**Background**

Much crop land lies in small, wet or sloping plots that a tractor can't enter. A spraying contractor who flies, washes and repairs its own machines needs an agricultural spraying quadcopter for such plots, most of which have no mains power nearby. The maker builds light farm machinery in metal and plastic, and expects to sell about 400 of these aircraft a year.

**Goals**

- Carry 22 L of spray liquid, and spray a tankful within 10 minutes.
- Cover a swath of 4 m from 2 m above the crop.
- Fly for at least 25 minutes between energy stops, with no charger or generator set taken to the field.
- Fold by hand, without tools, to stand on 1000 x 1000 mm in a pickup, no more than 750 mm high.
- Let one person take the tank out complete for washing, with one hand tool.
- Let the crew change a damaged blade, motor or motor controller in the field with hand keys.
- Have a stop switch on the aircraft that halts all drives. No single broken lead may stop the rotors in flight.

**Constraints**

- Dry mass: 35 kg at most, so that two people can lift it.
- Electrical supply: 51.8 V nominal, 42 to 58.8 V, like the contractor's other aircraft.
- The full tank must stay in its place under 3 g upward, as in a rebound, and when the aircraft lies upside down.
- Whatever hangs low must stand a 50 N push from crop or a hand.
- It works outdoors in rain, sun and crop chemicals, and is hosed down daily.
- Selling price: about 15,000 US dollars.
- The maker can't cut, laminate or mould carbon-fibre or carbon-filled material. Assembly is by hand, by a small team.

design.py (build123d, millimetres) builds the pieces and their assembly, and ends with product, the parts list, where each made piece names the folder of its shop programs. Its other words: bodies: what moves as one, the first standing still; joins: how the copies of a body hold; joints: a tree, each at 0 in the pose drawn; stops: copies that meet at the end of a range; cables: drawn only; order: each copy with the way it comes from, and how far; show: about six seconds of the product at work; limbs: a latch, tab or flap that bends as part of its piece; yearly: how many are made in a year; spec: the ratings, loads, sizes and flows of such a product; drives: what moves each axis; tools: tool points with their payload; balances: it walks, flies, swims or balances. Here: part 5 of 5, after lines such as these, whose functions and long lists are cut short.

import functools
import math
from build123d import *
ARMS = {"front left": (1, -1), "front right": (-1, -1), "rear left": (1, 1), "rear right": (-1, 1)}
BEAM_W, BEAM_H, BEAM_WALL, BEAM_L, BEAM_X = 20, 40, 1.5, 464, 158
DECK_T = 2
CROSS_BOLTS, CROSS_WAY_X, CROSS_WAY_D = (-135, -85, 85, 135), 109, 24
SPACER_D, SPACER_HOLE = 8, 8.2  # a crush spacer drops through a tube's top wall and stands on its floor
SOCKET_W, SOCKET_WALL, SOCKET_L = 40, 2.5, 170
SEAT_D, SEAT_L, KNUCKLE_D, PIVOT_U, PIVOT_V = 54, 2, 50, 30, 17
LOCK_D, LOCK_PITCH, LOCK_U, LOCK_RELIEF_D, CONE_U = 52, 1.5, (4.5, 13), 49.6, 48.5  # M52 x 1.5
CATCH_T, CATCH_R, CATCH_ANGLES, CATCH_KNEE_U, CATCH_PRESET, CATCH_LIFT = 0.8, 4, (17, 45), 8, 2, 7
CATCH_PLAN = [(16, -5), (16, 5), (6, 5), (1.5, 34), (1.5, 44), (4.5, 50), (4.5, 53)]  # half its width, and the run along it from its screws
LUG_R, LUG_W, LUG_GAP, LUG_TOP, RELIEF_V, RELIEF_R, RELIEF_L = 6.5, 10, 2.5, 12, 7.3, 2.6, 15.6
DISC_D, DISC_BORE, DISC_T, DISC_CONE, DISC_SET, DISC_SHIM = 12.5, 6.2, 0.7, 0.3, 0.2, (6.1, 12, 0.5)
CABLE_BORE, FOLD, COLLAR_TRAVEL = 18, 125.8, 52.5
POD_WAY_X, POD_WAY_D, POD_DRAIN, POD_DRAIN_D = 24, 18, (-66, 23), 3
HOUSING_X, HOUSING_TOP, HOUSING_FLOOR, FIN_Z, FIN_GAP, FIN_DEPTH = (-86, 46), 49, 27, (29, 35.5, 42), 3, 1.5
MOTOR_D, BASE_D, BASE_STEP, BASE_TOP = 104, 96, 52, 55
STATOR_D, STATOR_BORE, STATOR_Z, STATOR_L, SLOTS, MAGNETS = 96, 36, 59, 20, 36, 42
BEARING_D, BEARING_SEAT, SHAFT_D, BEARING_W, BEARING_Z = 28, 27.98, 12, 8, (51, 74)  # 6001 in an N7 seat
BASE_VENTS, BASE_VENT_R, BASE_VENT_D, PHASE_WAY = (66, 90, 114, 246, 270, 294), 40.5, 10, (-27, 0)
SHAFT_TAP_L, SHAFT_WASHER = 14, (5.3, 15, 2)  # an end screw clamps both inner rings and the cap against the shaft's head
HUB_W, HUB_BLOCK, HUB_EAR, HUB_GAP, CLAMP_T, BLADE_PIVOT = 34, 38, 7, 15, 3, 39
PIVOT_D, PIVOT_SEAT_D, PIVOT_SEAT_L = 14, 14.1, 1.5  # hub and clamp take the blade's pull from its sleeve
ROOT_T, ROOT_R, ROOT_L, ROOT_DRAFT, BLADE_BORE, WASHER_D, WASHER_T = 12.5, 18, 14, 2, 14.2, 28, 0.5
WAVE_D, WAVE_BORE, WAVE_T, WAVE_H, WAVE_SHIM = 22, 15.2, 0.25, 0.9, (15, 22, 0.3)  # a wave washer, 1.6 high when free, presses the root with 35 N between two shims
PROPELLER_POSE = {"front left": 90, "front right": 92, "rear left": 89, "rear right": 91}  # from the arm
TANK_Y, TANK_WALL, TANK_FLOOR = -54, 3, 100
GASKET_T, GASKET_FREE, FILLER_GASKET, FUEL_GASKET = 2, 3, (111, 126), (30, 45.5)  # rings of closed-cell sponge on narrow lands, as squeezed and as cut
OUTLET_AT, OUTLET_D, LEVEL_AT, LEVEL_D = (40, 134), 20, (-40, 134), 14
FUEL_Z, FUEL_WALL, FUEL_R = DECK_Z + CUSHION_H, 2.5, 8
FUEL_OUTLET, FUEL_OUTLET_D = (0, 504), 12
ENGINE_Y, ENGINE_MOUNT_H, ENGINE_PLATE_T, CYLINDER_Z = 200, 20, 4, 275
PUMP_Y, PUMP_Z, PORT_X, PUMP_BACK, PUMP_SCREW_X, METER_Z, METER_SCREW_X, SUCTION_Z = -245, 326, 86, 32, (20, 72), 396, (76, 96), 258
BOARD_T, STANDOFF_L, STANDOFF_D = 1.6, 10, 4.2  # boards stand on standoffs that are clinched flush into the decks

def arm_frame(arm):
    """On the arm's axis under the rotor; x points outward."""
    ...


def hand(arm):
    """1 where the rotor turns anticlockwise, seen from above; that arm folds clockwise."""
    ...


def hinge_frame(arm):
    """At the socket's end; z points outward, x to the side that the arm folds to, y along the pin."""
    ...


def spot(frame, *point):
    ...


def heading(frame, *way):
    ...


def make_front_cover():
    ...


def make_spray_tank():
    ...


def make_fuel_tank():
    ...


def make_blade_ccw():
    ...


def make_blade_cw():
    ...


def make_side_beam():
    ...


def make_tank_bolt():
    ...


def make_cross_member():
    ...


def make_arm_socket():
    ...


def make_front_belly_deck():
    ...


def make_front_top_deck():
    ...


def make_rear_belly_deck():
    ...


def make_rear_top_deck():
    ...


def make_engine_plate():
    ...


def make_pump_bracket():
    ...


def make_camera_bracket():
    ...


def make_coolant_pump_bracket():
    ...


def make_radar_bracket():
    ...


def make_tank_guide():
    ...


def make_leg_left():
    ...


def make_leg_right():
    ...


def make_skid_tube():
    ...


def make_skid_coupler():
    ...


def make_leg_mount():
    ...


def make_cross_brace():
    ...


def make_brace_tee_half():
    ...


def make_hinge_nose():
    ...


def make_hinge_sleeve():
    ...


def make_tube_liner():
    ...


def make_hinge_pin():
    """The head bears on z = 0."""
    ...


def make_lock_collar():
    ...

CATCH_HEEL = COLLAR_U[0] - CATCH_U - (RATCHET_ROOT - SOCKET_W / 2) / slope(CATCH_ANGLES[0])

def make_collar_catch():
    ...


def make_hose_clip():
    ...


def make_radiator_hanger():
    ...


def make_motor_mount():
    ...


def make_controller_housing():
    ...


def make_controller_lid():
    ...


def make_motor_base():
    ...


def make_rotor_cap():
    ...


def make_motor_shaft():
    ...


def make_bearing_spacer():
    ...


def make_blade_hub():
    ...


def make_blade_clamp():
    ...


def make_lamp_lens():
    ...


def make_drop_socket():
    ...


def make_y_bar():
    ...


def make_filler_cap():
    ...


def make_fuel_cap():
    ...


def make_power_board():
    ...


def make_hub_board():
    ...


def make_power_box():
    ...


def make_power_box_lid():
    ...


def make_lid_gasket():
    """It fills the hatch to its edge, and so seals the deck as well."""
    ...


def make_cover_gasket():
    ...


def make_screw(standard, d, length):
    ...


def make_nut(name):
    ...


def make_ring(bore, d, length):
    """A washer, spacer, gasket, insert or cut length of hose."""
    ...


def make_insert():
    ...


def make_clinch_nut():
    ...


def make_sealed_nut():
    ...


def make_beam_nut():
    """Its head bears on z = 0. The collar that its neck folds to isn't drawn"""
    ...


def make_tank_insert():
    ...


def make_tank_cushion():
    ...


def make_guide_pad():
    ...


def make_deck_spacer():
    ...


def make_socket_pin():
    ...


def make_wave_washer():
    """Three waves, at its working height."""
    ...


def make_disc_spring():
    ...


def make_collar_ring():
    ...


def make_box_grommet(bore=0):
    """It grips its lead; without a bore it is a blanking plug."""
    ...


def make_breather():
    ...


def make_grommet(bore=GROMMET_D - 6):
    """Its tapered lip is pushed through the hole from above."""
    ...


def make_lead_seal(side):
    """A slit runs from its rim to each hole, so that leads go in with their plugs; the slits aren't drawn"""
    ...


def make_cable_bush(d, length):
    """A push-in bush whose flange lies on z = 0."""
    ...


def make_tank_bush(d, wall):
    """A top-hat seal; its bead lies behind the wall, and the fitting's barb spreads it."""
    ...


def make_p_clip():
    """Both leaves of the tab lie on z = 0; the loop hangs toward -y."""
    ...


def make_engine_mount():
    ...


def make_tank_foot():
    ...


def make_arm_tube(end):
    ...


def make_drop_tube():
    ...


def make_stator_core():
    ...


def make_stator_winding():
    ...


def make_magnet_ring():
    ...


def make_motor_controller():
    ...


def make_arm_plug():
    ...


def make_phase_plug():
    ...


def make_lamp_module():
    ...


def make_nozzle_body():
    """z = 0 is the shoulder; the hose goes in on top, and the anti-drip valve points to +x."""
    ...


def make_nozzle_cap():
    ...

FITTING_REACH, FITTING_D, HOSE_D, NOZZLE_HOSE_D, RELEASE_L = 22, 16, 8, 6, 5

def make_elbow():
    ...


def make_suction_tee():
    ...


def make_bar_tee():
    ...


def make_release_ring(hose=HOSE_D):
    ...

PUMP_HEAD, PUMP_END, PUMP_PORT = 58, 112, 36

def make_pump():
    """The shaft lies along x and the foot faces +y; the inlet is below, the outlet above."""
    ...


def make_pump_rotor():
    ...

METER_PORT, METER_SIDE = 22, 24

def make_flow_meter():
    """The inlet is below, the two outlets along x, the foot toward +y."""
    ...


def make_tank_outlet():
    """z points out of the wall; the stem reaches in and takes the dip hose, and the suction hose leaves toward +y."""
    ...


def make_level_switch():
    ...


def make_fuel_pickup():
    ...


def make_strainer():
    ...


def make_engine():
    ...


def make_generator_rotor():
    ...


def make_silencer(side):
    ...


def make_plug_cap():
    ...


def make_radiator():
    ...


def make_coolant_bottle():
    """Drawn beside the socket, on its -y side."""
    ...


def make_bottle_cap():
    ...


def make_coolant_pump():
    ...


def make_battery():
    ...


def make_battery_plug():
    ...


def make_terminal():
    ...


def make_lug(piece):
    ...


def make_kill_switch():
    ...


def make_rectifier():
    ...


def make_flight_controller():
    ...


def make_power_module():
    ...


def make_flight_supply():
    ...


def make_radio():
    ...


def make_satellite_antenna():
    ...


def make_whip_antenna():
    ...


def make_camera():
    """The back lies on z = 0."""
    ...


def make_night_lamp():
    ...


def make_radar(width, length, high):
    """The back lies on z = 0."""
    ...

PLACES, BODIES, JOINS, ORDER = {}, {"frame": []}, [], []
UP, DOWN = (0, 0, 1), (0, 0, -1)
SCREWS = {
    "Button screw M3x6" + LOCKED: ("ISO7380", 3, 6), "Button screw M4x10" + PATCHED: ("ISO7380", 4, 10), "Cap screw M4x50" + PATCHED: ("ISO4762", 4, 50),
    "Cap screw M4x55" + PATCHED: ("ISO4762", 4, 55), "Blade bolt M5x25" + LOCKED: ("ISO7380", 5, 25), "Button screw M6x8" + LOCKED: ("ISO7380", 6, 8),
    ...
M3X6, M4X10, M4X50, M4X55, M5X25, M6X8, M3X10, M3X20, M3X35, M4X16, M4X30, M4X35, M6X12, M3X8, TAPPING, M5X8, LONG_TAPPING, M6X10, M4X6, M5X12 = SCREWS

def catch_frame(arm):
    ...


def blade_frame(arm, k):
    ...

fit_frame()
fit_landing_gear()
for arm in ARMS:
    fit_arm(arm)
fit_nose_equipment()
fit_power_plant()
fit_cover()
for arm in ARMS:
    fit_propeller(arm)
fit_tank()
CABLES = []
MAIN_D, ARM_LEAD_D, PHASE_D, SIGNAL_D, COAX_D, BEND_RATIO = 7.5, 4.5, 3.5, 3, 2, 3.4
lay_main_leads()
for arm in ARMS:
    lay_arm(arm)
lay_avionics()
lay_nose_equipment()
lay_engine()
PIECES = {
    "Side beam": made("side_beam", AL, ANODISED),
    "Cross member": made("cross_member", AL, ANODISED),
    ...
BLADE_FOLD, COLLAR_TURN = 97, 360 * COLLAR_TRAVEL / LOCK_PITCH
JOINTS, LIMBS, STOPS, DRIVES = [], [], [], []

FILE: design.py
def copy_on(body, piece):
    return next(copy for copy in BODIES[body] if copy.startswith(piece))


for number, arm in enumerate(ARMS, 1):
    hinge, rotor = hinge_frame(arm), f"{arm} rotor"
    lifted = {f"{arm} catch": CATCH_LIFT}
    LIMBS.append({"name": f"{arm} catch", "of": f"Collar catch-{number}", "box": [[-8, CATCH_HEEL, -1], [8, CATCH_PLAN[-1][1], 25]],
                  "at": spot(catch_frame(arm), 0, CATCH_HEEL, CATCH_T / 2), "axis": heading(catch_frame(arm), 1, 0, 0), "range": [0, CATCH_LIFT]})
    folded = {**lifted, f"{arm} lock": COLLAR_TURN, f"{arm} blade fold 1": 90, f"{arm} blade fold 2": -90}
    JOINTS += [
        {"name": f"{arm} fold", "type": "hinge", "on": "frame", "moves": arm, "at": spot(hinge, PIVOT_V, 0, PIVOT_U), "axis": heading(hinge, 0, 1, 0), "range": [0, FOLD], "after": folded,
         "holds_by": [f"Hinge washer-{number}", f"Hinge sleeve-{number}"]},
        {"name": f"{arm} lock", "type": "screw", "on": arm, "moves": f"{arm} collar", "at": spot(hinge, 0, 0, 0), "axis": heading(hinge, 0, 0, 1), "pitch": LOCK_PITCH,
         "range": [0, COLLAR_TURN], "after": lifted, "comes_out": True, "holds_by": [f"Collar ring-{number}", f"Hinge sleeve-{number}"]},
        {"name": rotor, "type": "hinge", "on": arm, "moves": rotor, "at": spot(arm_frame(arm), 0, 0, STATOR_Z), "axis": [0, 0, hand(arm)]},
    ]
    STOPS += [{"joint": f"{arm} fold", "at": at, "between": [f"Hinge sleeve-{number}", f"Hinge nose-{number}"]} for at in (0, FOLD)]
    DRIVES.append({"joint": rotor, "by": [copy_on(arm, "Stator core"), copy_on(rotor, "Magnet ring")], "rated": 6.2, "peak": 11, "speed": 4400 * 6})
    for k in (1, 2):
        blade = f"{arm} blade {k}"
        JOINTS.append({"name": f"{arm} blade fold {k}", "type": "hinge", "on": rotor, "moves": blade, "at": spot(blade_frame(arm, k), 0, 0, 0), "axis": UP,
                       "range": [-BLADE_FOLD, BLADE_FOLD], "holds_by": [f"Blade washer-{4 * number + 2 * k - 4}", BODIES[blade][0]]})
        STOPS += [{"joint": f"{arm} blade fold {k}", "at": at, "between": [BODIES[blade][0], copy_on(rotor, "Blade hub")]} for at in (-BLADE_FOLD, BLADE_FOLD)]
JOINTS.append({"name": "generator", "type": "hinge", "on": "frame", "moves": "generator", "at": (0, ENGINE_Y, CYLINDER_Z), "axis": UP})
DRIVES.append({"joint": "generator", "by": ["Engine-1", "Generator rotor-1"], "rated": 6.5, "peak": 7.5, "speed": 9500 * 6})
for number, (side, pump) in enumerate(((1, "left pump"), (-1, "right pump")), 1):
    JOINTS.append({"name": pump, "type": "hinge", "on": "frame", "moves": pump, "at": (side * 30, PUMP_Y, PUMP_Z), "axis": (side, 0, 0)})
    DRIVES.append({"joint": pump, "by": [f"Pump-{number}", f"Pump rotor-{number}"], "rated": 0.1, "peak": 0.2, "speed": 3000 * 6})


def running(rotors, pumps, engine):
    return {**{f"{arm} rotor": 360 * rotors for arm in ARMS}, "left pump": 360 * pumps, "right pump": 360 * pumps, "generator": 360 * engine}


# For the road it folds to 870 x 850. Each row: the left arm's fold, its rotor's turn, and its two blades' folds.
PARKED = {"front": (122, 126, 73, 50), "rear": (125, 12, 92, -93)}
SHOW_TURNS = 7


def parked_propeller(arm):
    """The right propellers lie as the mirror image of the left ones."""
    end, side = arm.split()
    _, turn, first, second = PARKED[end]
    if side == "right":
        turn, first, second = turn + hand(arm) * (180 - PROPELLER_POSE[arm] - PROPELLER_POSE[f"{end} left"]), -second, -first
    return {f"{arm} rotor": 360 * SHOW_TURNS + turn, f"{arm} blade fold 1": first, f"{arm} blade fold 2": second, f"{arm} lock": COLLAR_TURN}


SHOW = [
    {"move": running(1, 0, 3), "seconds": 1, "steady": True},
    {"light": True, "seconds": 0.2},
    {"move": running(SHOW_TURNS, 6, 12), "seconds": 2.5, "steady": True},
    {"move": {f"{arm} catch": CATCH_LIFT for arm in ARMS}, "seconds": 0.2},
    {"move": {joint: value for arm in ARMS for joint, value in parked_propeller(arm).items()}, "seconds": 1.2},
    *({"move": {f"{end} {side} fold": PARKED[end][0] for side in ("left", "right")}, "seconds": 1} for end in ("rear", "front")),
]


def copies(piece, shape):
    return [at * shape for at in PLACES[piece]]


if __name__ == "__main__":
    assembly = Compound(children=[
        *copies("Side beam", make_side_beam()),  # Side beam
        *copies("Cross member", make_cross_member()),  # Cross member
        *copies("Arm socket", make_arm_socket()),  # Arm socket
        *copies("Front belly deck", make_front_belly_deck()),  # Front belly deck
        *copies("Front top deck", make_front_top_deck()),  # Front top deck
        *copies("Rear belly deck", make_rear_belly_deck()),  # Rear belly deck
        *copies("Rear top deck", make_rear_top_deck()),  # Rear top deck
        *copies("Engine plate", make_engine_plate()),  # Engine plate
        *copies("Pump bracket", make_pump_bracket()),  # Pump bracket
        *copies("Camera bracket", make_camera_bracket()),  # Camera bracket
        *copies("Coolant pump bracket", make_coolant_pump_bracket()),  # Coolant pump bracket
        *copies("Radar bracket", make_radar_bracket()),  # Radar bracket
        *copies("Tank guide", make_tank_guide()),  # Tank guide
        *copies("Tank bolt", make_tank_bolt()),  # Tank bolt
        *copies("Front cover", make_front_cover()),  # Front cover
        *copies("Spray tank", make_spray_tank()),  # Spray tank
        *copies("Fuel tank", make_fuel_tank()),  # Fuel tank
        *copies("Filler cap", make_filler_cap()),  # Filler cap
        *copies("Fuel cap", make_fuel_cap()),  # Fuel cap
        *copies("Leg left", make_leg_left()),  # Leg left
        *copies("Leg right", make_leg_right()),  # Leg right
        *copies("Skid tube", make_skid_tube()),  # Skid tube
        *copies("Skid coupler", make_skid_coupler()),  # Skid coupler
        *copies("Leg mount", make_leg_mount()),  # Leg mount
        *copies("Cross brace", make_cross_brace()),  # Cross brace
        *copies("Brace tee half", make_brace_tee_half()),  # Brace tee half
        *copies("Hinge nose", make_hinge_nose()),  # Hinge nose
        *copies("Hinge sleeve", make_hinge_sleeve()),  # Hinge sleeve
        *copies("Tube liner", make_tube_liner()),  # Tube liner
        *copies("Lock collar", make_lock_collar()),  # Lock collar
        *copies("Hose clip", make_hose_clip()),  # Hose clip
        *copies("Radiator hanger", make_radiator_hanger()),  # Radiator hanger
        *copies("Motor mount", make_motor_mount()),  # Motor mount
        *copies("Controller housing", make_controller_housing()),  # Controller housing

        *copies("Controller lid", make_controller_lid()),  # Controller lid
        *copies("Motor base", make_motor_base()),  # Motor base
        *copies("Rotor cap", make_rotor_cap()),  # Rotor cap
        *copies("Motor shaft", make_motor_shaft()),  # Motor shaft
        *copies("Bearing spacer", make_bearing_spacer()),  # Bearing spacer
        *copies("Blade hub", make_blade_hub()),  # Blade hub
        *copies("Blade clamp", make_blade_clamp()),  # Blade clamp
        *copies("Propeller blade CCW", make_blade_ccw()),  # Propeller blade CCW
        *copies("Propeller blade CW", make_blade_cw()),  # Propeller blade CW
        *copies("Green lens", make_lamp_lens()),  # Green lens
        *copies("Red lens", make_lamp_lens()),  # Red lens
        *copies("Drop socket", make_drop_socket()),  # Drop socket
        *copies("Y bar", make_y_bar()),  # Y bar
        *copies("Power board", make_power_board()),  # Power board
        *copies("Hub board", make_hub_board()),  # Hub board
        *copies("Power box", make_power_box()),  # Power box
        *copies("Power box lid", make_power_box_lid()),  # Power box lid
        *copies("Front arm tube", make_arm_tube("front")),  # Front arm tube
        *copies("Rear arm tube", make_arm_tube("rear")),  # Rear arm tube
        *copies("Drop tube", make_drop_tube()),  # Drop tube
        *copies("Stator core", make_stator_core()),  # Stator core
        *copies("Stator winding", make_stator_winding()),  # Stator winding
        *copies("Magnet ring", make_magnet_ring()),  # Magnet ring
        *copies("Motor controller", make_motor_controller()),  # Motor controller
        *copies("Arm plug", make_arm_plug()),  # Arm plug
        *copies("Phase plug", make_phase_plug()),  # Phase plug
        *copies("Lamp module", make_lamp_module()),  # Lamp module
        *copies("Nozzle body", make_nozzle_body()),  # Nozzle body
        *copies("Nozzle cap", make_nozzle_cap()),  # Nozzle cap
        *copies("Bar tee", make_bar_tee()),  # Bar tee
        *copies("Elbow", make_elbow()),  # Elbow
        *copies("Suction tee", make_suction_tee()),  # Suction tee
        *copies("Pump", make_pump()),  # Pump
        *copies("Pump rotor", make_pump_rotor()),  # Pump rotor
        *copies("Flow meter", make_flow_meter()),  # Flow meter
        *copies("Tank outlet", make_tank_outlet()),  # Tank outlet
        *copies("Level switch", make_level_switch()),  # Level switch
        *copies("Strainer", make_strainer()),  # Strainer
        *copies("Tank foot", make_tank_foot()),  # Tank foot
        *copies("Fuel pickup", make_fuel_pickup()),  # Fuel pickup
        *copies("Engine", make_engine()),  # Engine
        *copies("Generator rotor", make_generator_rotor()),  # Generator rotor
        *copies("Plug cap", make_plug_cap()),  # Plug cap
        *copies("Engine mount", make_engine_mount()),  # Engine mount
        *copies("Radiator", make_radiator()),  # Radiator
        *copies("Coolant bottle", make_coolant_bottle()),  # Coolant bottle
        *copies("Bottle cap", make_bottle_cap()),  # Bottle cap
        *copies("Coolant pump", make_coolant_pump()),  # Coolant pump
        *copies("Battery", make_battery()),  # Battery
        *copies("Battery plug", make_battery_plug()),  # Battery plug
        *copies("Kill switch", make_kill_switch()),  # Kill switch
        *copies("Rectifier", make_rectifier()),  # Rectifier
        *copies("Flight controller", make_flight_controller()),  # Flight controller
        *copies("Power module", make_power_module()),  # Power module
        *copies("Flight supply", make_flight_supply()),  # Flight supply
        *copies("Radio", make_radio()),  # Radio
        *copies("Satellite antenna", make_satellite_antenna()),  # Satellite antenna
        *copies("Whip antenna", make_whip_antenna()),  # Whip antenna
        *copies("Camera", make_camera()),  # Camera
        *copies("Night lamp", make_night_lamp()),  # Night lamp
        *copies("Hinge pin", make_hinge_pin()),  # Hinge pin
        *copies("Hinge spring", make_disc_spring()),  # Hinge spring
        *copies("Hinge shim", make_ring(*DISC_SHIM)),  # Hinge shim
        *copies("Collar catch", make_collar_catch()),  # Collar catch
        *copies("Collar ring", make_collar_ring()),  # Collar ring
        *copies("Socket pin", make_socket_pin()),  # Socket pin
        *copies("Tank insert", make_tank_insert()),  # Tank insert
        *copies("Guide pad", make_guide_pad()),  # Guide pad
        *copies("Blanking plug", make_box_grommet()),  # Blanking plug
        *copies("Main grommet", make_box_grommet(MAIN_D)),  # Main grommet
        *copies("Lead grommet", make_box_grommet(ARM_LEAD_D)),  # Lead grommet
        *copies("Left lead seal", make_lead_seal(1)),  # Left lead seal
        *copies("Right lead seal", make_lead_seal(-1)),  # Right lead seal
        *copies("Breather", make_breather()),  # Breather
        *copies("Lid gasket", make_lid_gasket()),  # Lid gasket
        *copies("Cover gasket", make_cover_gasket()),  # Cover gasket
        *copies("Grommet", make_grommet()),  # Grommet
        *copies("Standoff", make_ring(3, STANDOFF_D, DECK_T + STANDOFF_L)),  # Standoff
        *copies("Clinch nut", make_clinch_nut()),  # Clinch nut
        *copies("Sealed nut", make_sealed_nut()),  # Sealed nut
        *copies("Beam nut", make_beam_nut()),  # Beam nut
        *copies("Terminal", make_terminal()),  # Terminal
        *copies("Cable lug", make_lug("Cable lug")),  # Cable lug
        *copies("Arm lug", make_lug("Arm lug")),  # Arm lug
        *copies("Bar tee ring", make_release_ring()),  # Bar tee ring
        *copies("Elbow ring", make_release_ring()),  # Elbow ring
        *copies("Suction tee ring", make_release_ring()),  # Suction tee ring
        *copies("Bar tee small ring", make_release_ring(NOZZLE_HOSE_D)),  # Bar tee small ring
        *copies("Meter release ring", make_release_ring()),  # Meter release ring
        *copies("Silencer left", make_silencer(1)),  # Silencer left
        *copies("Silencer right", make_silencer(-1)),  # Silencer right
        *copies("Obstacle radar", make_radar(84, 62, 18)),  # Obstacle radar
        *copies("Terrain radar", make_radar(80, 72, 28)),  # Terrain radar
        *copies("Cable clip", make_p_clip()),  # Cable clip
        *copies("Frame bush", make_cable_bush(CROSS_WAY_D, BEAM_W + 1.5)),  # Frame bush
        *copies("Pod bush", make_cable_bush(POD_WAY_D, 10)),  # Pod bush
        *copies("Phase bush", make_cable_bush(BASE_VENT_D, BASE_TOP - HOUSING_TOP)),  # Phase bush
        *copies("Outlet bush", make_tank_bush(OUTLET_D, TANK_WALL)),  # Outlet bush
        *copies("Level bush", make_tank_bush(LEVEL_D, TANK_WALL)),  # Level bush
        *copies("Pickup bush", make_tank_bush(FUEL_OUTLET_D, FUEL_WALL)),  # Pickup bush
        *copies("Cover insert", make_insert()),  # Cover insert
        *copies("Bearing outer ring", make_ring(17.2, BEARING_D, BEARING_W)),  # Bearing outer ring
        *copies("Bearing inner ring", make_ring(SHAFT_D, 17.1, BEARING_W)),  # Bearing inner ring
        *copies("Blade sleeve", make_ring(5.3, PIVOT_D, HUB_GAP + 2 * PIVOT_SEAT_L)),  # Blade sleeve
        *copies("Blade washer", make_ring(BLADE_BORE, WASHER_D, WASHER_T)),  # Blade washer
        *copies("Blade spring", make_wave_washer()),  # Blade spring
        *copies("Blade shim", make_ring(*WAVE_SHIM)),  # Blade shim
        *copies("Hinge washer", make_ring(DISC_BORE, DISC_D, LUG_GAP)),  # Hinge washer
        *copies("Shaft washer", make_ring(*SHAFT_WASHER)),  # Shaft washer
        *copies("Deck spacer", make_deck_spacer()),  # Deck spacer
        *copies("Beam spacer", make_ring(4.3, SPACER_D, BEAM_H - BEAM_WALL)),  # Beam spacer
        *copies("Socket spacer", make_ring(4.3, SPACER_D, SOCKET_W - SOCKET_WALL)),  # Socket spacer
        *copies("Tank cushion", make_tank_cushion()),  # Tank cushion
        *copies("Filler gasket", make_ring(*FILLER_GASKET, GASKET_FREE)),  # Filler gasket
        *copies("Fuel gasket", make_ring(*FUEL_GASKET, GASKET_FREE)),  # Fuel gasket
        *copies("Short hose", make_ring(5.5, HOSE_D, PUMP_Z - PUMP_PORT - SUCTION_Z - FITTING_REACH + 24)),  # Short hose
        *copies("Long hose", make_ring(5.5, HOSE_D, PORT_X - 2 * FITTING_REACH + 24)),  # Long hose
        *copies("Lock nut M3", make_nut("ISO10511 M3")),  # Lock nut M3
        *copies("Lock nut M4", make_nut("ISO10511 M4")),  # Lock nut M4
        *copies("Panel nut", make_nut("ISO4035 M6x0.75")),  # Panel nut
        *copies("Nozzle nut", make_nut("ISO4035 M10x1")),  # Nozzle nut
        *copies(M3X6, make_screw(*SCREWS[M3X6])),  # Button screw M3x6, thread lock
        *copies(M4X10, make_screw(*SCREWS[M4X10])),  # Button screw M4x10, nylon patch
        *copies(M4X50, make_screw(*SCREWS[M4X50])),  # Cap screw M4x50, nylon patch
        *copies(M4X55, make_screw(*SCREWS[M4X55])),  # Cap screw M4x55, nylon patch
        *copies(M5X25, make_screw(*SCREWS[M5X25])),  # Blade bolt M5x25, thread lock
        *copies(M6X8, make_screw(*SCREWS[M6X8])),  # Button screw M6x8, thread lock
        *copies(M3X10, make_screw(*SCREWS[M3X10])),  # Cap screw M3x10, nylon patch
        *copies(M3X20, make_screw(*SCREWS[M3X20])),  # Cap screw M3x20
        *copies(M3X35, make_screw(*SCREWS[M3X35])),  # Cap screw M3x35
        *copies(M4X16, make_screw(*SCREWS[M4X16])),  # Cap screw M4x16, thread lock
        *copies(M4X30, make_screw(*SCREWS[M4X30])),  # Cap screw M4x30, thread lock
        *copies(M4X35, make_screw(*SCREWS[M4X35])),  # Cap screw M4x35, thread lock
        *copies(M6X12, make_screw(*SCREWS[M6X12])),  # Cap screw M6x12, thread lock
        *copies(M3X8, make_screw(*SCREWS[M3X8])),  # Sleeve screw M3x8, thread lock
        *copies(TAPPING, make_screw(*SCREWS[TAPPING])),  # Tapping screw 3.5x9.5
        *copies(M5X8, make_screw(*SCREWS[M5X8])),  # Terminal screw M5x8, thread lock
        *copies(M6X10, make_screw(*SCREWS[M6X10])),  # Button screw M6x10, thread lock
        *copies(LONG_TAPPING, make_screw(*SCREWS[LONG_TAPPING])),  # Tapping screw 3.5x13
        *copies(M4X6, make_screw(*SCREWS[M4X6])),  # Button screw M4x6, thread lock
        *copies(M5X12, make_screw(*SCREWS[M5X12])),  # Shaft screw M5x12, thread lock
    ])

product = {
    "name": "Crop spraying quadcopter drone, petrol-electric hybrid, 22 L",
    "yearly": 400,
    "pieces": PIECES,
    "bodies": BODIES,
    "joins": JOINS,
    "joints": JOINTS,
    "limbs": LIMBS,
    "stops": STOPS,
    "drives": DRIVES,
    "tools": [{"on": "Spray tank-1", "at": [0, TANK_Y, 330], "payload_kg": 22}],
    "balances": True,
    "cables": CABLES,
    "order": ORDER,
    "show": SHOW,
    "spec": {
        "size": [None, None, 670],
        "grams": 31000,
        "volts": 51.8,
        "use": "outdoor, wet",
        "flows": [{"of": "water", "bar": 3, "bore": 5, "in": [0, PUMP_Y + FITTING_REACH - 2, SUCTION_Z], "out": [side * (PORT_X + METER_SIDE - 2), PUMP_Y, METER_Z]} for side in (1, -1)],
    },
}
